People relearning to walk after a stroke or spinal injury need to sit, be brought to standing, and take steps without fear of falling. Today this takes a wheelchair, a hoist and two therapists. We want one machine: a folding powered chair that seats its user, raises him to standing and walks with him while a harness carries part of his weight.

We sell through dealers to clinics and homes. Dealers must be able to service it with hand tools and common spares. It is used indoors and on dry paths at 5 to 40 °C, and is wiped down wet. It must fold for carriage without tools. If power fails, the user must stay where he is, and one attendant must be able to lower him and push the chair away. A stop control must lie within the user's reach.

Our shop machines, welds, cuts sheet, prints plastics, sews and assembles electronics. Foundries, moulders, extruders, forges, spring makers and platers are within reach.

| Need | Target or limit |
|---|---|
| Volume | 200 a year |
| User | 100 kg |
| Load on harness / seat | 1,500 N / 1,500 N |
| Load on each foot support / armrest | 1,000 N / 400 N |
| Rise from sitting to standing | at least 290 mm, within 25 s |
| Seat height | 450 to 600 mm |
| Clear width for stepping | at least 350 mm |
| Length, width, height in use | 1,050, 770, 1,950 mm |
| Mass | 27 kg |
| Speed, seated | at least 5 km/h |
| Slope | 1 in 12 seated; 2.5° standing |
| Supply | 24 V, 750 W continuous |
| Use per charge | 3 h |
| Standard | EN 12184 |

# The design

**One user, two postures**

The hard requirement is the change of posture. The back must rise by 290 mm and stay upright, while the seat must get out of the way of the walking legs. I allow 9 kg for the parts that rise with the user.

A single pair of arms would tip the back as it swings, so I pair each arm with a parallel guide link of the same length, 385 mm. From level to 57.5° the back rises 385 × sin 57.5° = 325 mm without turning.

With the arms level, the lift asks 109 kg × 9.81 × 0.385 m = 412 N m. Motors on the arm pivots would need 206 N m a side, about seven times what a 30 N m wheel reducer gives. A ram on each side, acting 133 mm from the arm's pivot, needs only 412 / 0.133 / 2 = 1.55 kN. That is the worst point, because the demand roughly halves by the top. The stroke is 146 mm.

The seat could have its own actuator, but that adds mass and a way to get out of step. Instead a passive rocker runs from the base to a horn on each seat rail. As the back rises, it turns the seat through 99° until it hangs behind the user's legs. The price is a loaded horn. With 1,500 N at the seat's front edge, each rocker takes 1,500 × 365 / 152 / 2 = 1.8 kN.

**A weight hanging 1.75 m up**

The hooks hang 387 mm ahead of the rear axle, and the trailing casters touch the floor at 596 mm. On a 5° slope facing downhill, a freely hanging load moves forward by 1,745 × tan 5° = 153 mm of the 209 mm available. I estimate that the braked rear wheels slip at about 5° and lift at about 9°. A tilt sensor therefore acts at 3°: beyond that the lift only goes down, and the wheels turn only once it is down. A stumble into the harness draws on the same 209 mm, which I don't find enough: longer base plates must set the legs and their casters 100 mm further ahead, for 309 mm.

Each overhead arm carries 750 N. Its hook lies 159 mm ahead of the pivot, so the heel presses on its stop with 750 × 159 / 43 = 2.8 kN. The stop is a 12 mm stud of quenched 42CrMo4 pressed into the post. The arm is 26 × 12 mm 7075, and at its first slot it bears 113 N m / 1,296 mm³ = 87 MPa in bending; at the root of its heel I estimate 180 MPa. Strength doesn't set the thickness; sideways buckling does. With posts of 10 mm and arms of 12 mm I estimate 2.2 times the load. Stiffness goes with the cube of thickness, so 8 mm posts would keep only half of theirs.

**Flat plates rather than a welded frame**

A welded tube frame would be lighter to look at, but its pivot bores would have to be machined after welding had moved them. At 200 a year I prefer laser-cut plates joined by sawn, tapped crossbars. Each plate's pivot bores are reamed in a drill jig. Base plates, lift arms and links are 6061. Legs, posts, overhead arms and seat rails are 7075, as they are slender and carry the user. The plates' pivots run dry on PTFE-lined bushes, and shims take up the tolerance of rolled plate.

The rams stand outboard to leave the walking space free, so each pushes 29 mm off its arm's middle plane. A 12 mm cheek doubles the arm there and holds a second bush for the top pivot. That pivot and the ram eyes get 15 mm journals where the others have 12.

Where shapes are not flat, volume decides. Rear rims are sand cast in A356 and turned. Caster hubs are moulded in PA6. The brake covers, ram shells, pod and box ends are sintered in PA12, which needs no tools.

**Driving, and staying put**

For 1 in 12 with 130 kg in all, the chair needs 106 N plus about 26 N of rolling drag, or 10.4 N m a wheel on 315 mm tyres. Each drive gives 24 N m at 100 rpm, from a 1.15 N m frameless motor through a 23:1 planetary set. Driven direct, the motor would need nine times its torque for that slope. The outer of the two 6003 bearings lies in the tyre's middle plane, so the wheel's load doesn't overhang it. A 1 N m spring brake holds 23 N m at the wheel, under the reducer's 30. Its lever points back to the attendant, and a switch on it keeps the motor off while the chair is pushed.

In each ram a 2.4 N m gear motor turns a Tr12 × 2 screw through equal spur gears: 2π × 2.4 / 0.002 × 0.34 gives about 2.6 kN before gear loss, and I rate it at 2.4 kN. At 210 rpm it moves 7 mm/s. The screw's 3.3° lead locks itself in the bronze nut, so the lift needs no brake. An idle safety nut follows under the load nut. Without power, a 3 mm hex key through a plugged hole lowers the user. It takes about 73 turns a side, shared a little at a time, which is slow.

**Power and leads**

A 25.2 V, 15.6 Ah pack lies in the rear box with two drive boards and a lift board. The latching stop button on the joystick pod feeds the contactor, brakes and gate drivers. A press or a broken core therefore stops the chair whatever the processors do. Drives, rams and joystick plug into the box's walls. Clips hold each ram's lead to its own side's beam, clear of the walker, and the joystick's lead has a free loop at the folding armrest.

**Building and folding**

Base plates and crossbars come first, then the heel guard, drives and wheels, legs with their casters, and the box. Seat, posts and rockers are joined on the bench and lowered in as one. Arms, links and rams follow, then armrests, overhead arms and harness. A wheel comes off with one nut, and the box opens with four screws. Ball lock pins free the front legs and overhead arms by hand.

**Check against the brief**

- Volume: the processes above suit 200 a year; whether our shop has the hours isn't shown, and must be worked out from the pieces' times.
- Service: screws, bearings, bushes and tyres are stock sizes; changing the pressed-in bushes and bearings with hand tools isn't shown, and a dealer must try it.
- User: met on lifting force, 1.55 of 2.4 kN a ram; the whole chair is to be tested.
- Rise: met, 325 mm in 146 / 7 = 21 s.
- Seat height: met, about 530 mm at the middle.
- Stepping width: met with the foot pegs folded up, 392 mm between the peg blocks and 480 mm between the leg plates. Casters of 172 mm with 50 mm trail would leave only 334 mm when both swing inward at once; with 150 mm and 40 mm trail they reach 21 mm less, which leaves 376 mm. The brake covers stand only 314 mm apart, so a foam-faced heel guard on the rear base crossbar ends the walking space over 100 mm ahead of them. Its foam hangs down to 108 mm above the floor, just below the covers; whether it cuts long steps short is to be tried.
- Size: length and height met, about 943 and 1,760 mm; with the legs further ahead, the length from their peg bolts to the rear tyres reaches 771 + 100 + 158 = 1,029 mm. Width met with the casters trailing, 697 mm, and while one swings outward, 767 mm, where a caster of 172 mm would add 90 mm on its side; missed while both swing out: would the buyer accept 836 mm then?
- Mass: missed. My sum is about 31.3 kg against 27; thick plates and the drives are the cause. I see no cheap way to lose 4 kg, and longer base plates would add about 0.3: will the buyer take 32?
- Speed: met, 5.9 km/h.
- Slope: seated, the torque is enough, 10.4 of 24 N m; grip and tipping are to be tested. Standing at 2.5°: missed, as the hanging load takes 1,745 × tan 2.5° = 76 mm of the 209 and leaves 133 mm, too little for a stumble. Legs 100 mm further ahead would leave 233 mm, still to be tried.
- Harness load: to be tested, for buckling above all.
- Seat load: to be tested. With rails of 6 mm I estimate 406 MPa at the root of the rail's horn, close to 7075's yield of about 500. The rails are therefore 8 mm thick, which brings it to 406 × 6 / 8 = 305 MPa, still the thinnest margin that I find.
- Foot supports: the peg bears 1,000 × 94 / 589 = 160 MPa; the whole leg is to be tested. The pegs stand 150 mm ahead of the trailing casters' contact, so a user standing on them tips with 981 × 0.15 = 147 N m. The chair's 31.3 kg resists that only if its centre of mass lies at least 479 mm behind that contact, which must be worked out before release.
- Armrests: about 160 MPa in the bar with 400 N at the pad's front end; the joint is to be tested.
- Supply: to be tested, as it lies right at the limit: 2 × 15 A × 24 V = 720 W driving and about 30 W for the rest. Lifting at the same time would exceed it for seconds, so the lift board holds the wheels still while the rams run.
- Use per charge: to be tested; 393 Wh allows 131 W on average over 3 h.
- Folding without tools: met as drawn; with the legs further ahead, the folded casters' room under the rams must be checked.
- Stop control: met for a user with a working right hand; missed for one without, as the pod stands on the right armrest only. The left armrest needs a second stop button, in series.
- Power failure: the screws hold the user and he can be lowered by hand; pushing the chair away is missed as drawn. The brakes' levers lie 360 mm apart near the floor, and the model has no catch to hold them released while one attendant pushes; one must be added or agreed with the brake's supplier.
- Wet wiping, 5 to 40 °C: to be tested.
- EN 12184: to be tested.

**Still able to tip or drop its user**

Longer base plates, the second stop button and a catch for the brake levers hold up its release, and the model below has none of them. For the plates, the folded casters' room under the rams has to be worked out, and the chair's balance with a user standing on the pegs; for the button, a sealed housing and a lead past the folding armrest and the lift. A stumble and thresholds must then be tried.

design.py (build123d, millimetres) builds the pieces and their assembly, and ends with product, the parts list, where each made piece names the folder of its shop programs. Its other words: bodies: what moves as one, the first standing still; joins: how the copies of a body hold; joints: a tree, each at 0 in the pose drawn; stops: copies that meet at the end of a range; loops: pins that close a linkage; couples: gears, screws, belts and cables; followers: pushed along until they touch; rolls: how it runs on the floor; springs: their two ends; cables: drawn only; order: each copy with the way it comes from, and how far; show: about six seconds of the product at work; along: threaded on before the wire is fixed; carries: the load of its use; yearly: how many are made in a year; spec: the ratings, loads, sizes and flows of such a product; drives: what moves each axis; tools: tool points with their payload; tolerances: datums, sizes and fits that matter, by piece. Part 1 of 5:

FILE: design.py
"""Standing rehabilitation wheelchair robot, raised for walking. x runs rearward from the rear axle."""

import functools
import math

from build123d import *


LEFT, RIGHT = SIDES = (-1, 1)


def polar(r, angle):
    return r * math.cos(math.radians(angle)), r * math.sin(math.radians(angle))


def spot(frame, u, v):
    """The place (x, z) of the point u, v of a frame (origin, angle) in the side view."""
    ((x, z), angle) = frame
    (a, b), (c, d) = polar(u, angle), polar(v, angle + 90)
    return x + a + c, z + b + d


def local(frame, point):
    """The u, v of a place in that frame."""
    return spot(((0, 0), -frame[1]), point[0] - frame[0][0], point[1] - frame[0][1])


def aim(a, b):
    return math.degrees(math.atan2(b[1] - a[1], b[0] - a[0]))


# ---- Axes in the side view (x, z)
TYRE_D, TYRE_W, TRACK = 315, 56, 600
AXLE = (0, TYRE_D / 2)
LIFT_LENGTH, LIFT_ANGLE = 385, 57.5  # the arms are level when the user sits
ARM_PIVOT, LINK_PIVOT = (-530, 508), (-491, 463)
ARM, LINK = (ARM_PIVOT, LIFT_ANGLE), (LINK_PIVOT, LIFT_ANGLE)
ARM_TOP, LINK_TOP = spot(ARM, LIFT_LENGTH, 0), spot(LINK, LIFT_LENGTH, 0)
LINK_KNEE, LINK_W = (24, 18), 25
RAM_FOOT, RAM_PIN = (-420, 403), (424, -5)  # the upper pin, on the arm
RAM_TOP = spot(ARM, *RAM_PIN)
RAM = (RAM_FOOT, aim(RAM_FOOT, RAM_TOP) - 90)
RAM_LENGTH = math.dist(RAM_FOOT, RAM_TOP)
STROKE = RAM_LENGTH - math.dist(RAM_FOOT, spot((ARM_PIVOT, 0), *RAM_PIN))
SEAT_HINGE = (-266, 803)
ROCKER_FOOT, ROCKER_TOP = (-370, 467), (-356, 678)
ROCKER = (ROCKER_FOOT, aim(ROCKER_FOOT, ROCKER_TOP))
LEG_PIVOT, LEG_LOCK, STOP_D, TAIL_R = (-543.5, 382), (-496, 379), 18, 24
LEG_STOP = spot((LEG_LOCK, -75), TAIL_R + STOP_D / 2 + 0.05, 0)
BEAM = (AXLE, -24.5)  # the sloping beam of the base plate
POST = ((-287, 887), -5)
SEAT = ((-263, 749), 5.8)
EAR = (spot(POST, 0, 420), 29)  # the ear on top of the post
BOOM_STOWED, BOOM_PIVOT, BOOM_LOCK = (spot(EAR, 25 * k, 0) for k in range(3))  # the pin takes the one hole or, half a turn on, the other
BOOM = (BOOM_PIVOT, 106.4)  # the overhead arm
BOOM_STOP, BOOM_STOP_D, BOOM_STOP_FIT = spot(POST, 0, 396), 17, 12.04  # a stud pressed into the post
BOOM_STOP_FLAT, BOOM_STOP_BORE = (1.5, 14, 4), (5.5, 5)  # three flats (from, to, height): the raised arm's heel bears on the middle one, and the folding arm passes the next
REST_PIVOT = (-231, 1092)
REST = (REST_PIVOT, -3)  # the armrest

# ---- Layers across the chair: the inner face of each plate, from the middle
THICK, THIN = 8, 6
POST_T, BOOM_T = 10, 12  # so thick, they buckle sideways only at twice the harness's load
CHEEK_T, CHEEK_W, CHEEK_PIN, CHEEK_PIN_D = 12, 26, (362, -13), 6  # doubles the lift arm from its top pivot to the ram
FLANGE, PLAY = 1, 0.2  # a bush's flange, and the slide washer on a link's other face; end play of a pivot
ADJUST = 0.5  # a shim for a plate of nominal thickness; each pivot's are picked in steps of 0.1 for the plate as rolled and coated, to leave that play or the springs' fitted height
SEAM_W, SEAM_DEPTH = 1, 0.6  # grooves and seams on the outside
BASE_Y = 250
BASE_OUT = BASE_Y + THICK
LEG_Y, LINK_Y, ARM_Y, BAR_Y = 240, 260, 277, BASE_Y - THICK
ROCKER_BAR_T = 10
ROCKER_BAR_Y = BASE_Y - ROCKER_BAR_T
POST_Y, RAIL_Y, BOOM_Y, ROCKER_Y = 226, 214, 212, 232
POST_OUT, RAIL_OUT, LINK_OUT, ARM_OUT, CHEEK_Y = POST_Y + POST_T, RAIL_Y + THICK, LINK_Y + THICK, ARM_Y + THIN, ARM_Y - CHEEK_T
RAM_Y, REST_Y, CASTER_Y, LINK_MID, HOOK_Y = 309, 262, 303, LINK_Y + THICK / 2, BOOM_Y + BOOM_T / 2  # centre planes

# ---- Pivots
JOURNAL, BUSH_D, COLLAR, PIVOT_BOLT = 12, 14, 20, 8
MAIN_JOURNAL, MAIN_BUSH_D, ROOT = 15, 17, 1  # the three pivots that take the outboard ram's moment, and the fillet at their shoulders
RUN, TIGHT, LEAD = 0.04, 0.01, 0.4  # running clearance, off the shaft; interference of a bearing seat (M7, k5); lead-in chamfer
FLOAT = 0.2  # the spacer between two bearings is so much longer than the shoulder between them
CLEAR = {3: 3.4, 4: 4.5, 5: 5.5, 6: 6.6, 8: 8.4, 10: 10.5}
PITCH = {3: 0.5, 4: 0.7, 5: 0.8, 6: 1, 8: 1.25, 10: 1.5, 12: 1.75}
LOCK_PIN, LOCK_HOLE, LOCK_GRIP, LOCK_TIP, LOCK_FREE, LOCK_PULL = 8, 8.1, 20, 8, 19, 30  # ball lock pin 8 x 20 in H11 holes; drawn back so far it frees the joint, and comes out
BOOM_GRIP, BOOM_FREE, BOOM_PULL = 25, 20, 35  # the same for the overhead arm's pin, 8 x 25
LEG_HOLE = LOCK_HOLE + 0.4  # the pin still goes in when the leg or the overhead arm lies on its stop
LEG_WASHER, RING_D = (8.4, 21, 4), 40  # DIN 7349; with the thrust ring it takes the caster's overhang off the bush
KEEPER, SHIM = (8.4, COLLAR, 1.5), (JOURNAL, 18, 1)  # a washer as wide as a bush's flange; a DIN 988 shim ring
MAIN_KEEPER, MAIN_SHIM = (8.4, 24, 2), (MAIN_JOURNAL, 21, 2 * ADJUST)  # ISO 7093 and DIN 988
DISC, LEG_DISC, REST_DISC = (12.2, 25), (1.5, 1.8), (0.9, 1.1)  # DIN 2093 disc springs: thickness and fitted height; free they are 2.05 and 1.6 high
STUD_FOOT, STUD_SOCKET, STUD_FLATS, RAM_FLATS = 28, 4, (9, 16, 17), (4, 11, 18)  # flats for a spanner: from, to, across

# ---- Crossbars: hollow profiles with two screw ports
BAR_W, BAR_H, BAR_WALL, PORT_PITCH, PORT_D, PORT_DEPTH = 15, 24, 1.2, 15, 4.2, 16
PORTS = (-PORT_PITCH / 2, PORT_PITCH / 2)
BOX_FLOOR = -20  # the beam's upper edge
BASE_BARS = [(u, BOX_FLOOR - BAR_H / 2) for u in (-189, -125)]
UPRIGHT_U, UPRIGHT_W, UPRIGHT_FOOT, UPRIGHT_SEAM, UPRIGHT_TOP = -282, 36, -61, 14, 130
TOP_BAR = (UPRIGHT_U, 120)
UPRIGHT_SCREWS = [(UPRIGHT_U + u, v) for u in PORTS for v in (-34, -51)]
UPRIGHT_BOLTS = [(UPRIGHT_U, v) for v in (48, 67)]
BACK_BAR_LOW, BACK_BAR_HIGH = (-4, -7), (0, 375)
SEAT_BAR_W, SEAT_BAR_WALL = 21, 1.5  # the seat's are deeper, and their tops lie where the others' would
SEAT_BARS = [((SEAT_BAR_W - BAR_W) / 2, v) for v in (0, -286)]
SEAT_BOLTS_Y = (-150, 150)
HEEL_W, HEEL_V, HEEL_T, HEEL_PAD_V, HEEL_PAD_T = 470, (-110, -23), 2, (-116, -46), 10  # the heel guard, on the rear base crossbar; its pad stands out below the sheet's edge
HEEL_BOLTS_Y = (-210, -105, 105, 210)
BAR_PIN, BAR_PIN_D, BAR_SCREW = (-535, 475), 8, (-517, 471)  # this dowel and the link sleeve's spigot take the rocker bar's moment in shear

# ---- Legs, pegs and casters
STEM_X, TRAIL, CASTER_D, CASTER_W = -636, 40, 150, 42  # both swung inward, the casters leave 376 between them
CASTER_AXLE = (STEM_X + TRAIL, CASTER_D / 2)
BLOCK_Z, BLOCK_H, BLOCK_R, BLOCK_POCKET, SWIVEL_SEAT, SWIVEL_W = 254, 40, 19, 35, 30 - TIGHT, 7
BLOCK_SCREWS = [(x, BLOCK_Z + BLOCK_H / 2 + z) for x in (-684, -670) for z in (-12, 12)]
CROWN_Z, FORK_T, FORK_GAP, FORK_BEND = 214, 5, 52, 10
STEM_D, SPRING_Z, SPRING_FITTED, SPRING_FREE, SPRING_OD, SPRING_WIRE, SPRING_TRAVEL = 12, 220, 29, 31, 20.5, 3.5, 4.5
SLEEVE_Z, SLEEVE_TOP = SPRING_Z + SPRING_FITTED + FLANGE, BLOCK_Z + BLOCK_H + FLOAT
STEM_TOP, STEM_FLATS = SLEEVE_TOP + FLANGE, (CROWN_Z, SPRING_Z, 22)
HUB_D, HUB_W, HUB_SPOKES, HUB_SEAT, HUB_SEAT_L = 76, 36, 5, 21.94, 7
PEG_X, PEG_Z, PEG_PIVOT, PEG_LENGTH = -746, 181, 22, 135  # the pivot lies 22 in from the leg
PEG_W, PEG_H, PEG_WEB, PEG_FLANGE, PEG_SOLID = 24, 15, 3, 2, 28  # solid as far as the block's edge, and an I beyond
PEG_SCREWS = [(PEG_X - 8, PEG_Z - 1), (PEG_X + 8, PEG_Z - 1), (PEG_X, PEG_Z + 9)]
PEG_BLOCK_W, PEG_BLOCK_Z, PEG_SLOT = 44, (-13.5, 14.5), PEG_W + 1.2  # a wave washer presses on each side of the peg

# ---- Wheel drive: z runs outward from the base plate's outer face
DRIVE_D, DRIVE_PILOT, DRIVE_PCD, DRIVE_SCREWS = 102, 82, 94, 6
GEAR_FLANGE, GEAR_WEB, NOSE_D, RIB_W, RIB_TOP, RIB_FILLET = 6, (9, 12), 43, 4, 28, 5.5
MOTOR_SINK = 12  # the motor and reducer have their own z = 0 so far inboard, which leaves room to set the output bearings apart
MOTOR_D, MOTOR_END, MOTOR_WAIST, MOTOR_WALL, MOTOR_FLANGE, MOTOR_FACE = 86, -50, (-36, -17), -15, 7, MOTOR_SINK - THICK
STATOR_D, STATOR_BORE, STACK, STACK_Z, ROTOR_BORE = 70, 51, 18, -39, 40
END_T, END_PCD, BRAKE_D, BRAKE_L, BRAKE_PCD, COVER_FLANGE, COVER_NOTCH = 5, 78, 56, 29, 48, 4, 8.6
LEVER_Z, LEVER, BOOT, BRAKE_LEAD_Z = MOTOR_END - END_T - 11, (10, 3), (14, 24), MOTOR_END - END_T - 20
PRELOAD, REAR_BEARING_Z = (18, 21.8, 1), MOTOR_END - END_T + 2  # the rotor's rear bearing floats on a wave washer, 1.6 high when free
REDUCER_D, REDUCER_FLANGE, REDUCER_PCD, REDUCER_END, RATIO = 64, 76, 56, 19, 23
OUT_BEARINGS, OUT_BEARING_W, SEAL_Z = (9, 37), 10, 47
SHAFT_D, HUB_Z, HUB_END, KEY, KEY_L = 17, 55, 76, 5, 20  # DIN 6885 B key 5 x 5 x 20
WHEEL_Z = TRACK / 2 - BASE_OUT
RIM_D, BEAD_D, RIM_W, SPOKE_ANGLE, DRAFT, TYRE_STRETCH = 213, 203, 40, 84, 2, 2  # bead seat of an ETRTO 57-203 tyre
TREAD_BLOCKS = 64
DRIVE_TURN, BRAKE_TURN = BEAM[1] + 120, 90  # the motor's leads point up, and a quarter turn on, the brake's lever points back at the attendant

# ---- Actuator: x rearward, z along the screw from the lower pin
SHELL_X, SHELL_Z, SHELL_Y, SHELL_WALL, SHELL_LAP = (-31, 61), (16, 178), 24, 2, 2  # the halves lap, and are bedded in sealant
TUBE_SEAL, TUBE_SEAL_Z, TUBE_GROOVE = (2.4, 2), 173.2, (2, 2.8)  # width and thickness of the rubber ring round the tube, and of its groove in the shells
TUBE_X, TUBE_W, TUBE_TOP, CAP_T, CAP_SPIGOT = (-27, 15), 30, 300, 5.5, 12
WIPER_W, WIPER_T, WIPER_FITTED, WIPER_GRIP, WIPER_PLATE_T = 27, 2, 1.7, 0.2, 1.5
CAP_TOP = TUBE_TOP + CAP_T
ROD_W, ROD_WALL, ROD_LENGTH, EYE_W, EYE_D, EYE_NECK = 22, 2.5, 236, 22, 24, 17
EYE_PLUG = ROD_W - 2 * ROD_WALL - 0.3  # it goes into the tightest tube as extruded, and sealant fills the room
ROD_Z = RAM_LENGTH - EYE_NECK - ROD_LENGTH
SCREW_D, SCREW_LEAD, SCREW_TOP, SCREW_CAP = 12, 2, 247, 4  # Tr12 x 2: at 3.3 degrees it locks itself in a bronze nut, even greased
NUT_FLANGE, NUT_PLUG, NUT_SCREW_Z, SAFETY_GAP, SAFETY_H = 4, 20, 8, 1, 8  # the safety nut runs idle under the load nut, until that one's thread wears through
GUIDE_W, GUIDE_Z = 25.8, (-17, 13)
FOOT_Z, FOOT_T, DECK_Z, DECK_T, THRUST_Z, GEAR_Z = 19, 8, 46, 8, 22, 29
DECK_TOP, DECK_Y, FOOT_X, FOOT_EYE = DECK_Z + DECK_T, 21.5, (-28.5, 26), 26
SCREW_FLOAT = (12, 15.8, 1)  # the screw's upper bearing floats under a wave washer, 1.6 high when free
MODULE, TEETH, BACKLASH, GEAR_W, SET_SCREW_Z = 1, 37, 0.1, 6, 12
GEAR_HUB, GEAR_NOSE, GEAR_BORE, SCREW_SEAT = 14, 10.5, (8.04, 7.04), 16 + 2 * TIGHT
MOTOR_X, GEARMOTOR_D, GEARMOTOR_L, GEARMOTOR_PCD, GEARMOTOR_TAP, GEARMOTOR_SHAFT = MODULE * TEETH, 42, 120, 32, 8, 25
TUBE_PORTS = [(-22.5, y) for y in (-10.8, 10.8)]
DECK_POSTS = [(MOTOR_X / 2, y) for y in (-16, 16)]
DECK_PINS, DECK_PIN_D = [(-15.5, y) for y in (-17, 17)], 5  # two dowels keep the screw's bearings in line
SHELL_SCREWS = [(2, DECK_Z + DECK_T / 2), (TUBE_PORTS[0][0], 166)]
MOTOR_LEAD, LEAD_BOSS = (54, 17.3), 4  # the cable comes in by a cord grip, and passes the gear in a duct of the shell
LIMIT_LEAD, LEAD_HOLE, LEAD_BUSH_L = (-16.6, 7.5, 150), 4, 8  # the limit switches' leads leave the tube inside the shell, far above the gears
CRANK_HOLE = 8  # without power, a 3 mm hex key through here turns the motor's shaft and lowers the user
LIMIT_X, SWITCH, PLUNGER_D, PLUNGER_OUT, PLUNGER_TRIP, PLUNGER_TRAVEL = -22.8, (6.5, 5.3, 13.3), 2.2, 2.2, 0.8, 1.6  # each microswitch opens at an end of the stroke, 4 before the hard stop
CAM_X, CAM_Z, CAM_L, CAM_W, CAM_RAMP = -15.3, -6, 9, 6, 30  # on the nut's guide
TRIP_X = LIMIT_X + SWITCH[0] + PLUNGER_OUT - PLUNGER_TRIP - PLUNGER_D / 2
LIMIT_REACH = CAM_L / 2 + PLUNGER_D / 2 / math.sin(math.radians(CAM_RAMP)) + (TRIP_X - CAM_X) / math.tan(math.radians(CAM_RAMP))
LIMIT_Z = (ROD_Z + CAM_Z - STROKE - LIMIT_REACH, ROD_Z + CAM_Z + LIMIT_REACH)
LEAD_EYES = [LIMIT_LEAD[2] + z for z in (-50, -18, 18, 45)]

# ---- Back, seat, overhead arms, armrests
POST_W, SLOT_U, SLOT_W, SLOT_L, STRAP_V = 26, -4, 7.5, 39, (22, 79, 269, 332)  # the slots are as narrow as the laser cuts them
WEBBING, WEB_T = 32, 1.5
PANEL_T, BOARD_T, CORE_T, MESH_T, MESH_BEND = 1, 9, 20, 1, 4
MESH_HOLE, MESH_PITCH = 5.5, 18
BACK_W, BACK_V, PANEL_FROM = 426, (28, 400), 1
SEAT_W, SEAT_V = 412, (-312, 38)
BRACE_T, BRACE_FOOT, BRACE_KNEE, BRACE_TOP = 3, (6, -106), (-49, -43), (-44, -26)
BOOM_L, BOOM_W, BOOM_TIP, BOOM_BEND, HOOK_HOLE = 415, 26, 51, 38, 13
HEEL_ROOT, HORN_ROOT = 8, 10  # the fillets where the overhead arm's heel and the seat rail's horn begin
TIP = ((BOOM_L, 0), BOOM_BEND)
HOOK = spot(BOOM, *spot(TIP, BOOM_TIP, 0))
BRACKET_T, BRACKET_BOLTS = 11, (169, 226)
KNUCKLE, KNUCKLE_L, KNUCKLE_TAIL, REST_FOLD, REST_BAR, REST_WALL, REST_END = 22, 54, 20, 100, 20, 2, -356
PAD_U, PAD_W, PAD_H, PAD_OFFSET, PAD_SCREWS = (-381, -73), 50, 20, 6, (-285, -170)
KNUCKLE_SCREWS, REST_GROOVE, PAD_LIP = (-66, -86), 6, 4
REST_CLIPS, POST_CLIPS, CLIP_RISE, LINK_TIES = (-230, -125), (114, 50), 5, (240, 125)  # where the joystick's cable is held
STICK_U, STICK_V, POD_TOP, POD_WALL, POD_FLOOR, POD_LEDGE = -438, -35, 73, 2.5, 6, 1.5
POD_NOSE_SCREWS, POD_NOSE_Z, VENT_X = [(-95, y) for y in (-14, 14)], 60, -31
GIMBAL_FLANGE, GIMBAL_SEAL_T, GIMBAL_SEAL_FITTED = (46, 32), 1, 0.8  # its gasket lies in a recess
POD_PILLARS = [(x, y) for x in (-26, 17) for y in (-14, 14)]
STOP_AT, STOP_PANEL, STOP_DEPTH, STOP_FLAT, KEY_TAIL_Y = (-5, 34, 26), 6, 32, 15, -21  # the stop button stands on the pod's outer side, under the hand
POD_BOARD, POD_BOARD_AT, POD_BOARD_HOLES = (54, 46), (-60, 0, 54), [(x, y) for x in (-23, 23) for y in (-19, 19)]
STICK_TUBE_D, STICK_TUBE_WALL, STICK_TUBE_V, STICK_TUBE_U = 14, 3, -52, (-460, -272)
CLAMP_U, CLAMP_BOLTS, STICK_REACH = (REST_END, -302), (-345, -309), 30
CLAMP_MID = sum(CLAMP_U) / 2
STICK_FLAT = (CLAMP_MID - 3, CLAMP_MID + STICK_REACH + 3, STICK_TUBE_D / 2 - 0.6)  # from, to, height: the clamp's screw bears on it

# ---- Rear box: x along the beam, z up from its floor
BOX_U, BOX_L, BOX_H, BOX_Y, BOX_T, BOX_R = -168, 166, 155, 223, 1, 12
TRAY_TOP, LID_EDGE, LID_T, GASKET_T, GASKET_FITTED, DRAIN = 140, 128, 0.8, 1.5, 1, (64, 66)  # the lid laps over the tray, on closed-cell foam; the lowest edge has a drain
LID_TOP = BOX_H + GASKET_FITTED + LID_T
BOX_BOLTS = [(u - BOX_U, y) for u, _ in BASE_BARS for y in (-72, 72)]
BOX_RIM_Y, BOX_SCREWS_Z, LID_SCREWS_X = BOX_Y - 6, (24, 76), (-50, 50)
BATTERY, STRAP_T = (136, 118, 72), 1.5
MAT_T, MAT_FITTED, BUFFER_T = 3, 2, 20  # foam under the pack and at its ends, squeezed by a third
BOARD, BOARD_HOLES, STANDOFF = (140, 58), [(x, y) for x in (-66, 66) for y in (-25, 25)], 5
HEAT_PAD, HEAT_PAD_AT = (60, 20, 5), (25, -8)  # leads the bridges' heat into the tray
DRIVE_BOARD_Y, LIFT_BOARD_Y, PCB_T, BOARD_CORNER, BOARD_HOLE = 115, 178, 1.6, 2, 3.2
CONTACTOR_AT, FUSE_AT, LOGIC_FUSE_AT, CHARGE_FUSE_AT = ON_FLOOR = [(x, -180) for x in (25, -42, -6, 58)]
CONTACTOR, FUSE, SMALL_FUSE, FOOT_PITCH = (42, 32, 40), (50, 24, 18), (16, 30, 14), 44
ISOLATOR_AT, CHARGE_AT = (-56, 150), (-95, 60)  # on the lid (x, y); on the rear wall (y, z)
RAM_SOCKETS, STICK_SOCKET, DRIVE_SOCKETS = {s: (s * 168, 60) for s in SIDES}, (168, 90), {s: (s * 110, 96) for s in SIDES}  # on the front wall, and on the rear one
DRIVE_PANEL_D, DRIVE_NOSE, DRIVE_NUT = 25, (23, 10), (30, 5)  # an M23 hybrid connector on an M25 x 1.5 neck
LEAD_CLIP = (-370, -41.5)  # holds an actuator's cable to the inner face of its own side's beam, out of the walker's way
PANEL_D, PANEL_HOLE, SOCKET_DEPTH, SOCKET_FLANGE, PLUG_L, ELBOW = 16, 16.2, 12, 3, 32, (26, 40)
ANGLE_T, ANGLE_SCREW_Y = 2, 196
RELIEF_D = 9  # the hole for a cable's strain relief bush
DRIVE_PLUGS = {"power": (-58, 0), "motor": (25, -23.5), "hall": (22, 23), "brake": (55, 23), "release": (64, 10), "bus": (-46, 23)}
LIFT_PLUGS = {"power": (-60, 3), "left motor": (-36, -23), "right motor": (32, -23), "left sense": (12, 23), "right sense": (32, 23),
              "left bus": (-53, 23), "right bus": (-38, 23), "stick": (-21, 23), "key": (52, 23)}
POD_PLUGS = {"bus": (21, 0), "gimbal": (-6, 18), "stop": (10, 18), "keys": (0, -16.5)}

BELT_X, BELT_Y, BELT_Z, BELT_H, BELT_T, BELT_R = (-535, -335), 170, 1016, 160, 3, 32
BINDING_W, BINDING_T = 6, 2
HOOK_WIRE, HOOK_R, HOOK_L, RING_WIRE, RING_H = 5, 10.5, 50, 5, 22
HOOK_Z = HOOK[1] - (HOOK_HOLE - HOOK_WIRE) / 2 + 2.7 - LEAD  # the wire's centre in the eye, where it bears on both chamfers
RING = ((HOOK[0], HOOK_Z - HOOK_L + HOOK_WIRE * 1.5 + RING_WIRE / 2), -10.5)
RISER = (spot(RING, 0, -RING_H), RING[1])
RISER_KNEE, PAD_V, SLEEVE_V, SLEEVE_L, ADJUSTER_V = 185, -408, -417, 150, -522
ADJUSTER = (spot(RISER, 0, ADJUSTER_V), -7.5)
TAIL, TAIL_ANCHOR, TAIL_L = (ADJUSTER[0], -4.5), 145, 550  # sewn to the belt by its first 45; a pull on its free end draws the belt up by as much as 90
PLIES, FITTING = (WEB_T / 2, 1.5 * WEB_T + 0.05), 2 * WEB_T + 0.1  # from the belt: the loaded ply, the free or sewn-back one, and the slide or buckle over both
SLIDE_T, SLIDE_BARS = 3, [(-15.5, -10.5), (-2.5, 2.5), (10.5, 15.5)]  # the bar that pinches the free end, the one that the strap is laced round, and the one for the sewn loop
BUCKLE_T, BUCKLE_BARS, THIGH_BUCKLE_Z = 9, [(-42, -35.5), (-30.5, -24.5), (35.5, 42)], 966
LOOP_Y, LOOP_W, LOOP_T, THIGH_STRAP_W, THIGH_TAIL_Z = 79, 116, 3, 38, 675  # a thigh strap draws in by 125, which lifts its loop by 65


# ---------------------------------------------------------------- Sketch helpers
def rounded(points):
    """A face through corners (x, y) or (x, y, radius)."""
    corners, ends, edges = [Vector(p[0], p[1]) for p in points], [], []
    for k, (point, here) in enumerate(zip(points, corners)):
        a, b = (corners[k - 1] - here).normalized(), (corners[(k + 1) % len(points)] - here).normalized()
        r, half = point[2] if len(point) > 2 else 0, math.radians(a.get_angle(b)) / 2
        ends.append((here + a * (r / math.tan(half)), here + (a + b).normalized() * (r / math.sin(half) - r), here + b * (r / math.tan(half)), r))
    for (start, middle, end, r), following in zip(ends, ends[1:] + ends[:1]):
        if r:
            edges.append(Edge.make_three_point_arc(start, middle, end))
        if (following[0] - end).length > 1e-6:
            edges.append(Edge.make_line(end, following[0]))
    face = Face(Wire(edges))
    return face if face.normal_at().Z > 0 else Face(Wire([e.reversed() for e in edges[::-1]]))


def ribbon(points, width, radius, round_ends=False):
    """A face of even width along a line of corners, bent to this inside radius."""
    line, left, right = [Vector(*p) for p in points], [], []
    ways = [(b - a).normalized() for a, b in zip(line, line[1:])]
    for k, point in enumerate(line):
        a, b = ways[max(k - 1, 0)], ways[min(k, len(ways) - 1)]
        across = Vector(-a.Y - b.Y, a.X + b.X) * (width / 2 / (1 + a.dot(b)))
        radii = (radius, radius + width)[:: 1 if a.cross(b).Z > 0 else -1]
        if k in (0, len(ways)):
            point, radii = point + a * (width / 2 * round_ends * (1 if k else -1)), (width / 2 * round_ends,) * 2
        left.append(((point + across).X, (point + across).Y, radii[0]))
        right.append(((point - across).X, (point - across).Y, radii[1]))
    return rounded(right + left[::-1])


def sector(inner, outer, half, radius):
    """A piece of a ring, so many degrees to each side of +x, with round corners."""
    a, b, c, d = polar(inner, -half), polar(outer, -half), polar(outer, half), polar(inner, half)
    face = Face(Wire([Edge.make_line(a, b), Edge.make_three_point_arc(b, (outer, 0), c), Edge.make_line(c, d), Edge.make_three_point_arc(d, (inner, 0), a)]))
    return face.fillet_2d(radius, face.vertices())


def section(points):
    """Half the section of a turned piece: corners (r, z) about the z axis."""
    return Plane.XZ * rounded(points)


def reamed(d, length):
    """A reamed bore from z = 0 to length, with a lead-in at both mouths."""
    r = d / 2
    return Solid.revolve(section([(0, 0), (r + LEAD, 0), (r, LEAD), (r, length - LEAD), (r + LEAD, length), (0, length)]), 360, Axis.Z)


def tapped(d, depth):
    """A blind tapped hole down from z = 0, with the drill's run-on and point."""
    core, floor = (d - PITCH[d]) / 2, depth + 2 * PITCH[d]
    return Solid.revolve(section([(0, 0), (d / 2, 0), (d / 2, -depth), (core, -depth), (core, -floor), (0, -floor - 0.6 * core)]), 360, Axis.Z)


def sunk(d, depth):
    """A clearance hole down from z = 0, countersunk for an ISO 10642 head."""
    r, head = CLEAR[d] / 2, 1.12 * d
    return Solid.revolve(section([(0, 0), (head, 0), (r, r - head), (r, -depth), (0, -depth)]), 360, Axis.Z)


def flatted(d, across):
    """A round with one flat, at +x."""
    y = math.sqrt(d * d / 4 - (across - d / 2) ** 2)
    a, b = (across - d / 2, y), (across - d / 2, -y)
    return Face(Wire([Edge.make_three_point_arc(a, (-d / 2, 0), b), Edge.make_line(b, a)]))


def two_flats(z0, z1, across):
    """What the mill takes off a turned piece at +x and -x."""
    return [Rot(0, 0, turn) * Pos(across / 2, -15, z0) * Solid.make_box(10, 30, z1 - z0) for turn in (0, 180)]


def stud_socket():
    """A blind reamed seat down from z = 0, with the drill's point."""
    r = JOURNAL / 2
    return Solid.revolve(section([(0, 0), (r + LEAD, 0), (r, -LEAD), (r, -STUD_SOCKET), (0, -STUD_SOCKET - 0.6 * r)]), 360, Axis.Z)


def other_hand(left, about):
    with BuildPart() as piece:
        add(left)
        mirror(about=about, mode=Mode.REPLACE)
    return piece.part


def bolt_circle(pcd, count, start=0):
    return [polar(pcd / 2, start + 360 * k / count) for k in range(count)]


UP = (Align.CENTER, Align.CENTER, Align.MIN)
DOWN = (Align.CENTER, Align.CENTER, Align.MAX)
FLIP, FACE_X, FACE_Y = Rot(180, 0, 0), Rot(0, 90, 0), Rot(-90, 0, 0)  # turn +z to -z, +x, +y

DRIVE_HOLES = bolt_circle(DRIVE_PCD, DRIVE_SCREWS, 30)
END_HOLES, BRAKE_HOLES, REDUCER_HOLES = bolt_circle(END_PCD, 4, 45), bolt_circle(BRAKE_PCD, 3, 60), bolt_circle(REDUCER_PCD, 4, 45)
COVER_HOLES = bolt_circle(END_PCD, 4)[1:]
GEARMOTOR_HOLES = [(MOTOR_X + x, y) for x, y in bolt_circle(GEARMOTOR_PCD, 4, 45)]
BASE_PORTS = [spot(BEAM, u, v + p) for u, v in BASE_BARS for p in PORTS]
TOP_PORTS = [(TOP_BAR[0] + p, TOP_BAR[1]) for p in PORTS]
BACK_PORTS = [(BACK_BAR_LOW[0] + p, BACK_BAR_LOW[1]) for p in PORTS] + [(BACK_BAR_HIGH[0], BACK_BAR_HIGH[1] + p) for p in PORTS]
SEAT_PORTS = [(u, v + p) for u, v in SEAT_BARS for p in PORTS]


# ---------------------------------------------------------------- Side plates: z = 0 is the left one's inner face
@functools.cache
def make_left_base_plate():
    front = [(-556, 343, 28), (-569, 403, 21), (-516, 403, 22), (-516, 443, 16), (-567, 467, 30), (-567, 524, 33), (-503, 524, 25), (-474, 466, 20),
             (-486, 444, 15), (-484, 421, 10), (-394, 421, 16)]
    beam = [(*spot(BEAM, u, v), r) for u, v, r in ((-468, BOX_FLOOR, 10), (-75, BOX_FLOOR, 15), (-50, 56, 40), (60, 56, 54), (60, -54, 54), (-32, -54, 20), (-55, -65, 20))]
    with BuildPart() as plate:
        with BuildSketch():
            add(rounded(front + beam))
            with Locations(AXLE):
                Circle(DRIVE_PILOT / 2 + 0.2, mode=Mode.SUBTRACT)
            for d, places in ((CLEAR[4], [spot((AXLE, DRIVE_TURN), *p) for p in DRIVE_HOLES]), (CLEAR[5], BASE_PORTS), (10, [(-459, 396)]),
                              (6, [BAR_SCREW]), (4, [spot(BEAM, *LEAD_CLIP)]), (LOCK_HOLE, [LEG_LOCK]), (CLEAR[6], [LEG_STOP])):
                with Locations(*places):
                    Circle(d / 2, mode=Mode.SUBTRACT)
        extrude(amount=THICK)
        with Locations(ARM_PIVOT, LINK_PIVOT, LEG_PIVOT, RAM_FOOT):
            add(reamed(JOURNAL, THICK), mode=Mode.SUBTRACT)
        with Locations(BAR_PIN):
            add(reamed(BAR_PIN_D, THICK), mode=Mode.SUBTRACT)
        with Locations(*[(*spot(BEAM, *p), THICK) for p in UPRIGHT_SCREWS]):
            add(sunk(5, THICK), mode=Mode.SUBTRACT)
    return plate.part


def make_right_base_plate():
    return other_hand(make_left_base_plate(), Plane.XY.offset(THICK / 2))


@functools.cache
def make_left_leg():
    tail = [(*spot((LEG_LOCK, -3), u, s * TAIL_R), r) for u, s, r in ((-50, -1, 30), (TAIL_R, -1, TAIL_R), (TAIL_R, 1, TAIL_R), (-46, 1, 40))]
    outline = [(-767, 169, 21), (-725, 169, 21), (-723, 253, 15), (-663, 253, 3), (-663, 305, 12), *tail, (-764, 300, 105)]
    with BuildPart() as leg:
        with BuildSketch():
            add(rounded(outline))
            with Locations((-668, 325), (-615.5, 349.5)):
                SlotOverall(44, 11, rotation=25, mode=Mode.SUBTRACT)
            with Locations(*BLOCK_SCREWS, (PEG_X - 8, 209), (PEG_X + 10, 209), (PEG_X - 4, 243)):
                Circle(CLEAR[6] / 2, mode=Mode.SUBTRACT)
            with Locations(LEG_LOCK):
                Circle(LEG_HOLE / 2, mode=Mode.SUBTRACT)
        extrude(amount=THICK)
        with Locations(LEG_PIVOT):
            add(reamed(BUSH_D, THICK), mode=Mode.SUBTRACT)
        with Locations(*[(*p, THICK) for p in PEG_SCREWS]):
            add(sunk(5, THICK), mode=Mode.SUBTRACT)
    return leg.part


def make_right_leg():
    return other_hand(make_left_leg(), Plane.XY.offset(THICK / 2))


CHEEK_BORES = [(CHEEK_PIN, CHEEK_PIN_D), ((LIFT_LENGTH, 0), MAIN_BUSH_D), (RAM_PIN, JOURNAL)]


def make_lift_arm():
    with BuildPart() as arm:
        extrude(rounded([(-36, 17.5, 34), (-36, -52.5, 34), (497, -75.5, 23), (436, 13, 14), (377, 13, 15), (353, -3, 15)]), THIN)
        for place, d in (((0, 0), BUSH_D), *CHEEK_BORES):
            with Locations(place):
                add(reamed(d, THIN), mode=Mode.SUBTRACT)
    return arm.part


def make_arm_cheek():
    """Holds the top pivot's second bush, so that the two take the moment of the ram, which stands outboard."""
    with BuildPart() as cheek:
        extrude(ribbon([place for place, _ in CHEEK_BORES], CHEEK_W, 4, round_ends=True), CHEEK_T)
        for place, d in CHEEK_BORES:
            with Locations(place):
                add(reamed(d, CHEEK_T), mode=Mode.SUBTRACT)
    return cheek.part


def make_guide_link():
    with BuildPart() as link:
        extrude(ribbon([(0, 0), LINK_KNEE, (LIFT_LENGTH, 0)], LINK_W, 10, round_ends=True), THICK)
        with Locations((0, 0), (LIFT_LENGTH, 0)):
            add(reamed(BUSH_D, THICK), mode=Mode.SUBTRACT)
    return link.part


def make_rocker():
    """Swings the seat down behind the legs as the back rises; it runs behind the actuator."""
    length = math.dist(ROCKER_FOOT, ROCKER_TOP)
    with BuildPart() as rocker:
        extrude(ribbon([(0, 0), (length - 22, -15), (length, 0)], 23, 10, round_ends=True), THIN)
        with Locations((0, 0), (length, 0)):
            add(reamed(BUSH_D, THIN), mode=Mode.SUBTRACT)
    return rocker.part


def make_rocker_bar():
    x, z = ROCKER_FOOT
    with BuildPart() as bar:
        with BuildSketch():
            add(rounded([(BAR_PIN[0] - 11, 486, 10), (BAR_PIN[0] - 11, 464, 10), (LINK_PIVOT[0], 450, 15), (-465, 460, 30), (x - 20, 460, 10), (x - 6, z - 12, 10),
                         (x + 12, z - 12, 12), (x + 12, z + 12, 12), (-480, z + 12, 30)]))
            for place, d in ((BAR_SCREW, CLEAR[6]), (ROCKER_FOOT, PIVOT_BOLT)):
                with Locations(place):
                    Circle(d / 2, mode=Mode.SUBTRACT)
        extrude(amount=ROCKER_BAR_T)
        for place, d in ((LINK_PIVOT, JOURNAL), (BAR_PIN, BAR_PIN_D)):
            with Locations(place):
                add(reamed(d, ROCKER_BAR_T), mode=Mode.SUBTRACT)
    return bar.part


def upright_outline(top, radius):
    u0, u1 = UPRIGHT_U - UPRIGHT_W / 2, UPRIGHT_U + UPRIGHT_W / 2
    return rounded([(u0, UPRIGHT_FOOT, 4), (u1, UPRIGHT_FOOT, 4), (u1, top, radius), (u0, top, radius)])


def make_upright():
    with BuildPart() as upright:
        with BuildSketch():
            add(upright_outline(UPRIGHT_TOP, 9))
            for d, places in ((5, UPRIGHT_SCREWS), (CLEAR[5], TOP_PORTS + UPRIGHT_BOLTS), (CLEAR[4], [(u, v - 17) for u, v in TOP_PORTS])):
                with Locations(*places):
                    Circle(d / 2, mode=Mode.SUBTRACT)
        extrude(amount=THIN)
    return upright.part


def make_upright_packer():
    """Between upright and base plate; its upper edge is the seam across the upright."""
    with BuildPart() as packer:
        with BuildSketch():
            add(upright_outline(UPRIGHT_SEAM, 1))
            with Locations(*UPRIGHT_SCREWS):
                Circle(CLEAR[5] / 2, mode=Mode.SUBTRACT)
        extrude(amount=THICK - THIN)
    return packer.part


@functools.cache
def make_left_post():
    half = POST_W / 2
    ear = [(*local(POST, spot(EAR, u, v)), r) for u, v, r in ((9.5, -half, 6), (63, -half, half - 0.5), (63, half, half - 0.5), (-4, half, 16))]
    ear[0], ear[3] = (half, *ear[0][1:]), (-half, *ear[3][1:])
    foot = [(-half, 8, 10), (-20, -4, 10), (-53, -63, 15), (10, -119, 14), (48, -84, 14), (half, -40, 30)]
    with BuildPart() as post:
        with BuildSketch():
            add(rounded(ear + foot))
            with Locations(*[(SLOT_U, v) for v in STRAP_V]):
                SlotOverall(SLOT_L, SLOT_W, rotation=90, mode=Mode.SUBTRACT)
            for d, places in ((CLEAR[5], BACK_PORTS + [(0, v) for v in (*POST_CLIPS, 137, 156)]), (CLEAR[6], [(0, v) for v in BRACKET_BOLTS]),
                              (LOCK_HOLE, [local(POST, p) for p in (BOOM_LOCK, BOOM_STOWED)])):
                with Locations(*places):
                    Circle(d / 2, mode=Mode.SUBTRACT)
        extrude(amount=POST_T)
        with Locations(*[local(POST, p) for p in (SEAT_HINGE, BOOM_PIVOT, BOOM_STOP)]):
            add(reamed(JOURNAL, POST_T), mode=Mode.SUBTRACT)
        with Locations(*[local(POST, p) for p in (ARM_TOP, LINK_TOP)]):
            add(FLIP * sunk(PIVOT_BOLT, POST_T), mode=Mode.SUBTRACT)
            add(Pos(0, 0, POST_T) * stud_socket(), mode=Mode.SUBTRACT)
    return post.part


def make_right_post():
    return other_hand(make_left_post(), Plane.XY.offset(POST_T / 2))


def make_overhead_arm():
    lock, reach, face = local(BOOM, BOOM_LOCK), math.dist(BOOM_PIVOT, BOOM_STOP), -BOOM_STOP_FLAT[2] - 0.05
    toward, ear, half = ((0, 0), aim(BOOM_PIVOT, BOOM_STOP) - BOOM[1]), ((0, 0), EAR[1] - BOOM[1]), BOOM_W / 2
    between = math.radians(toward[1] - ear[1] + 180)
    knee = (half - face * math.cos(between)) / math.sin(between)  # the lock lobe's flank runs straight on to the heel's face
    toe = [(*spot(toward, u, v), r) for u, v, r in ((knee, face, 12), (reach + 5, face, 2), (reach + 5, -11, 4), (20, -20, 20))]
    heel = [spot(ear, 0, -half), *toe, (6.5, half, HEEL_ROOT), (20, half), (20, 0)]
    with BuildPart() as arm:
        with BuildSketch():
            add(ribbon([(0, 0), (BOOM_L, 0), spot(TIP, BOOM_TIP, 0)], BOOM_W, 4, round_ends=True))
            add(ribbon([(0, 0), lock], BOOM_W, 0, round_ends=True))
            add(rounded([(5, 0), (lock[0] + 12, lock[1] + 3), (42, -BOOM_W / 2), (42, 0)]))
            add(rounded(heel))
            with Locations(*[(48 + 58.2 * k, 0) for k in range(6)]):
                SlotOverall(40, 9, mode=Mode.SUBTRACT)
            for d, places in ((10, [spot(TIP, 1, 0), spot(TIP, 26, 0)]), (LEG_HOLE, [lock]), (CLEAR[4], [(17, 1)])):
                with Locations(*places):
                    Circle(d / 2, mode=Mode.SUBTRACT)
        extrude(amount=BOOM_T)
        add(reamed(BUSH_D, BOOM_T), mode=Mode.SUBTRACT)
        with Locations(spot(TIP, BOOM_TIP, 0)):
            add(reamed(HOOK_HOLE, BOOM_T), mode=Mode.SUBTRACT)  # the eye's mouths are chamfered, so that they don't nick the hook
    return arm.part


def make_seat_rail():
    horn = [(17, 69, 13), (-7, 69, 13), (-119, -62, 12), (-100, -80, 12), (-37, -35, 12), (-10, 12, HORN_ROOT)]  # it sweeps past the post, and so has no hole for a finger; behind the lift arm
    with BuildPart() as rail:
        with BuildSketch():
            add(rounded([(-10, SEAT_V[0], 6), (14, SEAT_V[0], 6), (18, 40, 20)] + horn))
            with Locations((BRACE_FOOT[0], -67)):
                SlotOverall(60, 9, rotation=90, mode=Mode.SUBTRACT)
            for d, places in ((CLEAR[5], SEAT_PORTS), (CLEAR[6], [BRACE_FOOT, BRACE_TOP]), (9, [(BRACE_FOOT[0], -119)]), (CLEAR[3], [(-4, -208)])):
                with Locations(*places):
                    Circle(d / 2, mode=Mode.SUBTRACT)
        extrude(amount=THICK)
        for place, d in ((SEAT_HINGE, BUSH_D), (ROCKER_TOP, JOURNAL)):
            with Locations(local(SEAT, place)):
                add(reamed(d, THICK), mode=Mode.SUBTRACT)
    return rail.part


def make_seat_brace():
    with BuildPart() as brace:
        with BuildSketch():
            add(ribbon([BRACE_FOOT, BRACE_KNEE, BRACE_TOP], 17, 3, round_ends=True))
            with Locations(BRACE_FOOT, BRACE_TOP):
                Circle(CLEAR[6] / 2, mode=Mode.SUBTRACT)
        extrude(amount=BRACE_T)
    return brace.part


# ---------------------------------------------------------------- Crossbars: z along the bar, the ports on y
def bar_profile(width=BAR_W, wall=BAR_WALL):
    with BuildSketch() as profile:
        RectangleRounded(width, BAR_H, 2)
        inside, end, boss = width / 2 - wall, BAR_H / 2 - wall, PORT_PITCH / 2 - 3.8
        half = [(3.8, boss, 3.5), (3.8, end, 0.8), (inside, end, 0.8)]
        half += [(x, -y, r) for x, y, r in half[::-1]]
        add(rounded(half + [(-x, y, r) for x, y, r in half[::-1]]), mode=Mode.SUBTRACT)
        with Locations(*[(0, p) for p in PORTS]):
            Circle(PORT_D / 2, mode=Mode.SUBTRACT)
    return profile.sketch


def crossbar(half, *profile, through_y=(), through_x=()):
    with BuildPart() as bar:
        extrude(bar_profile(*profile), half, both=True)
        with Locations(*[end * Pos(0, p, half) for end in (Pos(), FLIP) for p in PORTS]):
            Cylinder(2.5, PORT_DEPTH, align=DOWN, mode=Mode.SUBTRACT)
        for z, turn in [(z, FACE_Y) for z in through_y] + [(z, FACE_X) for z in through_x]:
            with Locations(Pos(0, 0, z) * turn):
                Cylinder(CLEAR[5] / 2, 2 * BAR_H, mode=Mode.SUBTRACT)
    return bar.part


def make_base_crossbar():
    return crossbar(BASE_Y, through_y=[y for _, y in BOX_BOLTS[:2]], through_x=HEEL_BOLTS_Y)


def make_top_crossbar():
    return crossbar(BAR_Y)


def make_back_crossbar():
    return crossbar(POST_Y)


def make_seat_crossbar():
    return crossbar(RAIL_Y, SEAT_BAR_W, SEAT_BAR_WALL, through_x=SEAT_BOLTS_Y)


def make_heel_guard():
    """Keeps feet off the brake covers; the key for its bolts goes through the front crossbar's holes."""
    with BuildPart() as guard:
        add(slab(HEEL_W, HEEL_V[1] - HEEL_V[0], HEEL_T, 8))
        with Locations(*[(y, BASE_BARS[1][1] - sum(HEEL_V) / 2) for y in HEEL_BOLTS_Y]):
            Hole(CLEAR[5] / 2)
    return guard.part


def make_heel_pad():
    return slab(HEEL_W, HEEL_PAD_V[1] - HEEL_PAD_V[0], HEEL_PAD_T, 8)


# ---------------------------------------------------------------- Pivots: z = 0 is the face of the plate that carries them
def journal(gap, width, before=0, after=ADJUST + PLAY, collar=COLLAR, d=JOURNAL, root=0):
    """Collar and journal, for a link of this width that stands gap off the plate, with a flange or slide washer on each face and so much room before and after these."""
    r, shoulder, top = (d - RUN) / 2, gap - FLANGE - before, gap + width + FLANGE + after
    return [(collar / 2, 0), (collar / 2, shoulder), (r, shoulder, root), (r, top - LEAD), (r - LEAD, top)]


def spigot(depth):
    """The end that stands in a reamed hole of this depth."""
    r, end = (JOURNAL - 0.02) / 2, LEAD - depth
    return [(r - LEAD, end), (r, end + LEAD), (r, 0)]


def pivot_sleeve(outside):
    bore = CLEAR[PIVOT_BOLT] / 2
    with BuildPart() as sleeve:
        revolve(section([(bore, outside[0][1]), *outside, (bore, outside[-1][1])]), Axis.Z)
    return sleeve.part


def pivot_stud(depth, gap, width, **sizes):
    """Its spigot takes the shear, and its wide foot the moment of the overhang."""
    outside = [*spigot(depth), (STUD_FOOT / 2, 0), (STUD_FOOT / 2, 4), (COLLAR / 2, 8), *journal(gap, width, **sizes)[1:]]
    end, top, r, core = outside[0][1], outside[-1][1], PIVOT_BOLT / 2, (PIVOT_BOLT - PITCH[PIVOT_BOLT]) / 2
    waist = [(r, top - 13), (core, top - 13), (core, 17.5), (r, 17.5)] * (top > 32)
    with BuildPart() as stud:
        revolve(section([*outside, (r, top), *waist, (r, end)]), Axis.Z)
        add(two_flats(*STUD_FLATS), mode=Mode.SUBTRACT)
    return stud.part


def thread_end(d, start, length):
    """A male thread from a shoulder at start, with its relief and chamfer; a negative length runs down."""
    way, core = math.copysign(1, length), d / 2 - 0.75 * PITCH[d]
    relief = start + way * (2 if d < 10 else 2.65)
    return [(core, start), (core, relief), (d / 2, relief), (d / 2, start + length - way * PITCH[d]), (d / 2 - PITCH[d], start + length), (0, start + length)]


def ram_stud(plate, gap):
    """Stands in a reamed hole under an M12 lock nut, and carries an eye of the actuator."""
    top, r, shank = gap + EYE_W + FLANGE + PLAY, (JOURNAL - 0.02) / 2, 1 - plate
    collar = [(11, 0), (11, 4), (COLLAR / 2, gap - FLANGE), *journal(gap, EYE_W, after=PLAY, d=MAIN_JOURNAL, root=ROOT)[2:]]
    with BuildPart() as stud:
        revolve(section([*thread_end(12, shank, -19.5)[::-1], (r, shank), (r, 0), *collar, *thread_end(8, top, 13)]), Axis.Z)
        add(two_flats(*RAM_FLATS), mode=Mode.SUBTRACT)
    return stud.part


def make_link_sleeve():
    return pivot_sleeve(spigot(THICK + ROCKER_BAR_T) + journal(LINK_Y - BASE_OUT, THICK))


def make_leg_sleeve():
    """Its length squeezes two disc springs to 1800 N: on the thrust ring the leg then holds 7 N m, twice what its weight asks when folded."""
    return pivot_sleeve(spigot(THICK) + journal(BASE_Y - LEG_Y - THICK, THICK, after=SHIM[2] + 2 * ADJUST + 2 * LEG_DISC[1]))


def make_boom_sleeve():
    return pivot_sleeve(spigot(POST_T) + journal(POST_Y - BOOM_Y - BOOM_T, BOOM_T, after=2 * ADJUST + PLAY))

def make_seat_sleeve():
    return pivot_sleeve(spigot(POST_T) + journal(POST_Y - RAIL_OUT, THICK))


def make_horn_sleeve():
    return pivot_sleeve(spigot(THICK) + journal(ROCKER_Y - RAIL_OUT, THIN))


def make_rocker_sleeve():
    return pivot_sleeve(journal(ROCKER_BAR_Y - ROCKER_Y - THIN, THIN))


def make_armrest_sleeve():
    """Its length squeezes a disc spring to 830 N: between its flanges the armrest then holds 1.6 N m."""
    return pivot_sleeve(spigot(BRACKET_T) + journal(REST_Y - KNUCKLE / 2 - POST_OUT - BRACKET_T, KNUCKLE, before=SHIM[2] + REST_DISC[1], after=0, collar=DISC[1] + 1))


def make_arm_stud():
    return pivot_stud(THICK, ARM_Y - BASE_OUT, THIN)


def make_back_stud():
    """With 1500 N in the harness its fillet bears 360 MPa, half of the steel's yield."""
    return pivot_stud(STUD_SOCKET, CHEEK_Y - POST_OUT, CHEEK_T + THIN, after=2 * ADJUST + PLAY, d=MAIN_JOURNAL, root=ROOT)


def make_link_stud():
    return pivot_stud(STUD_SOCKET, LINK_Y - POST_OUT, THICK)


def make_lower_ram_stud():
    return ram_stud(THICK, RAM_Y - EYE_W / 2 - BASE_OUT)


def make_upper_ram_stud():
    return ram_stud(CHEEK_T + THIN, RAM_Y - EYE_W / 2 - ARM_OUT)


def make_boom_stop():
    r, head, end, (start, top, flat), (bore, depth) = BOOM_STOP_FIT / 2, BOOM_STOP_D / 2, -POST_T, BOOM_STOP_FLAT, BOOM_STOP_BORE
    with BuildPart() as stop:
        revolve(section([(0, end + depth + 0.18 * bore), (bore / 2, end + depth), (bore / 2, end), (r - LEAD, end), (r, end + LEAD), (r, 0, LEAD), (head, 0), (head, top - LEAD),
                         (head - LEAD, top), (0, top)]), Axis.Z)
        with Locations(*[Rot(0, 0, turn) * Pos(flat + head / 2, 0, start) for turn in (-90, 0, 90)]):
            Box(head, BOOM_STOP_D, top, align=UP, mode=Mode.SUBTRACT)
    return stop.part


def spacer(bore, outside, length):
    with BuildPart() as ring:
        revolve(section([(bore / 2, 0), (outside / 2, 0), (outside / 2, length), (bore / 2, length)]), Axis.Z)
    return ring.part


def make_thrust_ring():
    return spacer(COLLAR + 0.4, RING_D, BASE_Y - LEG_Y - THICK)


def make_leg_stop():
    """The leg's tail bears on it when the chair stands."""
    return spacer(6, STOP_D, BASE_Y - LEG_Y)


# ---------------------------------------------------------------- Casters: z is the height, the stem stands on the z axis
@functools.cache
def make_left_caster_block():
    foot, x0, x1 = CASTER_Y - LEG_Y - THICK, BLOCK_SCREWS[0][0] - 8 - STEM_X, BLOCK_SCREWS[2][0] + 8 - STEM_X
    with BuildPart() as block:
        with BuildSketch():
            add(rounded([(x0, foot), (x0, 18, 30), (-18, -BLOCK_R, 30), (BLOCK_R, -BLOCK_R, BLOCK_R), (BLOCK_R, BLOCK_R, BLOCK_R), (-12, BLOCK_R, 10), (x1, 32, 10), (x1, foot)]))
            Circle(13, mode=Mode.SUBTRACT)
        extrude(amount=BLOCK_H)
        with Locations((0, 0, 0), (0, 0, BLOCK_H - SWIVEL_W)):
            Cylinder(SWIVEL_SEAT / 2, SWIVEL_W, align=UP, mode=Mode.SUBTRACT)  # a 6903 bearing on each side of a shoulder, so that the stem's nut keeps the caster in
        extrude(rounded([(x0 + 5, 35, 5.5), (x0 + 5, 20, 20), (-19, -11, 5.5), (-19, 18, 8), (-36, 35, 8)]), BLOCK_POCKET, mode=Mode.SUBTRACT)  # hollow from below
        with Locations(*[Pos(x - STEM_X, foot, z - BLOCK_Z) * FACE_Y for x, z in BLOCK_SCREWS]):
            add(tapped(6, 14), mode=Mode.SUBTRACT)
    return block.part


def make_right_caster_block():
    return other_hand(make_left_caster_block(), Plane.XZ)


FORK_LINE = [(s * (FORK_GAP + FORK_T) / 2, z) for s, z in ((-1, CASTER_AXLE[1] - 16), (-1, CROWN_Z - FORK_T / 2), (1, CROWN_Z - FORK_T / 2), (1, CASTER_AXLE[1] - 16))]


def make_caster_fork():
    z, bend = CASTER_AXLE[1], CROWN_Z - FORK_T - FORK_BEND
    cheek = [(-24, CROWN_Z + 1), (-24, bend - 6, 8), (*spot(((TRAIL, z), 24), -15.5, -15.5), 15), (*spot(((TRAIL, z), 24), 15.5, -15.5), 15), (40, 172, 40), (24, bend - 2), (24, CROWN_Z + 1)]
    with BuildPart() as fork:
        extrude(Plane.YZ * ribbon(FORK_LINE, FORK_T, FORK_BEND), 80, both=True)
        extrude(Plane.XZ * rounded(cheek), 40, both=True, mode=Mode.INTERSECT)
        with Locations((0, 0, CROWN_Z)):
            Cylinder(CLEAR[10] / 2, 3 * FORK_T, mode=Mode.SUBTRACT)
        with Locations(Pos(TRAIL, 0, z) * FACE_Y):
            Cylinder(CLEAR[8] / 2, 2 * FORK_GAP, mode=Mode.SUBTRACT)
    return fork.part


def make_caster_stem():
    r, stop = (STEM_D - RUN) / 2, SPRING_Z + SPRING_FITTED - SPRING_TRAVEL
    with BuildPart() as stem:
        revolve(section([*thread_end(10, CROWN_Z, -20)[::-1], (12.5, CROWN_Z), (12.5, SPRING_Z - 1), (11.5, SPRING_Z), (6.6, SPRING_Z), (6.6, stop), (r, stop),
                         (r, STEM_TOP - LEAD), (r - LEAD, STEM_TOP), *thread_end(10, STEM_TOP, 16)]), Axis.Z)
        add(two_flats(*STEM_FLATS), mode=Mode.SUBTRACT)
    return stem.part


def make_swivel_sleeve():
    """Turns in the block's bearings; the stem slides in a PTFE-lined bush at each of its ends."""
    r, bore = (17 + TIGHT) / 2, BUSH_D / 2
    with BuildPart() as sleeve:
        revolve(section([(bore, SLEEVE_Z), (10.5, SLEEVE_Z), (10.5, BLOCK_Z - 1), (10, BLOCK_Z - 1), (10, BLOCK_Z), (r, BLOCK_Z), (r, SLEEVE_TOP - LEAD),
                         (r - LEAD, SLEEVE_TOP), (bore, SLEEVE_TOP)]), Axis.Z)
    return sleeve.part


def make_swivel_spacer():
    return spacer(17.2, 20.5, BLOCK_H - 2 * SWIVEL_W + FLOAT)


def make_caster_spring():
    return spacer(SPRING_OD - 2 * SPRING_WIRE, SPRING_OD, SPRING_FITTED)


def mirrored(half):
    """Corners on one side of the middle, then the same on the other, back again."""
    return half + [(p[0], -p[1], *p[2:]) for p in half[::-1] if p[1]]


def tyre_seat(r):
    """Half the hub's rim, from the rib that keys the tyre to the edge; the mould parts on the rib."""
    return [(r + 1.52, 0), (r + 1.5, 1.2), (r - 1.8, 1.5), (r - 2.1, HUB_W / 2 - 2)]


def make_caster_hub():
    r, half, seat = HUB_D / 2, HUB_W / 2, HUB_SEAT / 2
    spoke = [(5.1, 0), (5, 1.4), (1.5, 1.4), (1.2, half - 4), (-1.2, half - 4), (-1.5, 1.4), (-5, 1.4), (-5.1, 0)]
    with BuildPart() as hub:
        revolve(section(mirrored(tyre_seat(r) + [(r - 4.7, half - 2), (r - 5, 0)])), Axis.Z)
        revolve(section(mirrored([(14, 0), (13.7, half), (seat, half), (seat, half - HUB_SEAT_L), (10.2, half - HUB_SEAT_L), (10, 0)])), Axis.Z)  # seats of two 608 bearings
        with PolarLocations(0, HUB_SPOKES):
            add(Solid.extrude(Plane.YZ.offset(12) * rounded(mirrored(spoke)), (r - 16, 0, 0)))
    return hub.part


def make_caster_tyre():
    r, seat, half = CASTER_D / 2, HUB_D / 2 - 1.2, CASTER_W / 2  # stretched onto the hub
    with BuildPart() as tyre:
        revolve(section(mirrored(tyre_seat(seat) + [(seat + 2.7, HUB_W / 2 - 2), (seat + 6.2, half, 3), (r, half, 15)])), Axis.Z)
        for radius, d, start in ((r - 14, 6.5, 0), (r - 25, 5, 180 / 32)):
            with PolarLocations(radius, 32, start):
                Cylinder(d / 2, 2 * CASTER_W, mode=Mode.SUBTRACT)
    return tyre.part


def make_hub_spacer():
    return spacer(8.2, 12, HUB_W - 2 * HUB_SEAT_L)


def make_axle_spacer():
    return spacer(8.2, 12, (FORK_GAP - HUB_W) / 2)


def make_peg_block():
    """Origin on the peg's pivot; -y faces the leg. The peg rests on the bridge at +y."""
    floor, (z0, z1) = -PEG_H / 2, PEG_BLOCK_Z
    with BuildPart() as block:
        with BuildSketch(Plane.XY.offset(z0)):
            add(rounded([(-PEG_BLOCK_W / 2, -PEG_PIVOT), (PEG_BLOCK_W / 2, -PEG_PIVOT), (PEG_BLOCK_W / 2, 22, 6), (-PEG_BLOCK_W / 2, 22, 6)]))
        extrude(amount=z1 - z0)
        with BuildSketch(Plane.XY.offset(floor)):
            with Locations((0, 15)):
                RectangleRounded(PEG_SLOT, 58, 3.2)
        extrude(amount=30, mode=Mode.SUBTRACT)
        with BuildSketch():
            with Locations((0, -1)):
                RectangleRounded(PEG_SLOT, 26, 3.2)
        extrude(amount=-30, mode=Mode.SUBTRACT)
        with Locations(FACE_X):
            Cylinder(3.05, 2 * PEG_BLOCK_W, mode=Mode.SUBTRACT)
        with Locations(*[Pos(x - PEG_X, -PEG_PIVOT, z - PEG_Z) * FACE_Y for x, z in PEG_SCREWS]):
            Cylinder(2.5, 8, align=UP, mode=Mode.SUBTRACT)
    return block.part


def make_foot_peg():
    tail, tip = -PEG_H / 2, PEG_LENGTH - PEG_H / 2
    with BuildPart() as peg:
        with BuildSketch(Plane.XZ):
            with Locations((0, (tail + tip) / 2)):
                RectangleRounded(PEG_H, PEG_LENGTH, 2)
        extrude(amount=PEG_W / 2, both=True)
        with BuildSketch(Plane.XZ.offset(PEG_W / 2), Plane.XZ.offset(-PEG_W / 2)):
            with Locations((0, (PEG_SOLID + tip - 4) / 2)):
                SlotOverall(tip - 4 - PEG_SOLID, PEG_H - 2 * PEG_FLANGE, rotation=90)
        extrude(amount=(PEG_W - PEG_WEB) / 2, both=True, mode=Mode.SUBTRACT)
        with Locations(FACE_Y):
            Cylinder(3.05, 2 * PEG_W, mode=Mode.SUBTRACT)
    return peg.part


# ---------------------------------------------------------------- Wheel drive
def gear_housing_section():
    r, bore, drum, nose, end, seat = DRIVE_D / 2, DRIVE_PILOT / 2, DRIVE_PCD / 2 - 3.8, NOSE_D / 2, HUB_Z - 1, (35 - TIGHT) / 2
    (floor, web), shoulder = GEAR_WEB, OUT_BEARINGS[0] + OUT_BEARING_W + FLOAT
    return [(bore + LEAD, 0), (r, 0), (r, GEAR_FLANGE), (drum, GEAR_FLANGE), (drum, web + 4), (nose, RIB_TOP), (nose, end - 1), (nose - 1, end), (seat + LEAD, end), (seat, end - LEAD),
            (seat, OUT_BEARINGS[1]), (15.5, OUT_BEARINGS[1]), (15.5, shoulder), (seat, shoulder), (seat, floor + LEAD), (seat + LEAD, floor), (bore, floor), (bore, LEAD)]
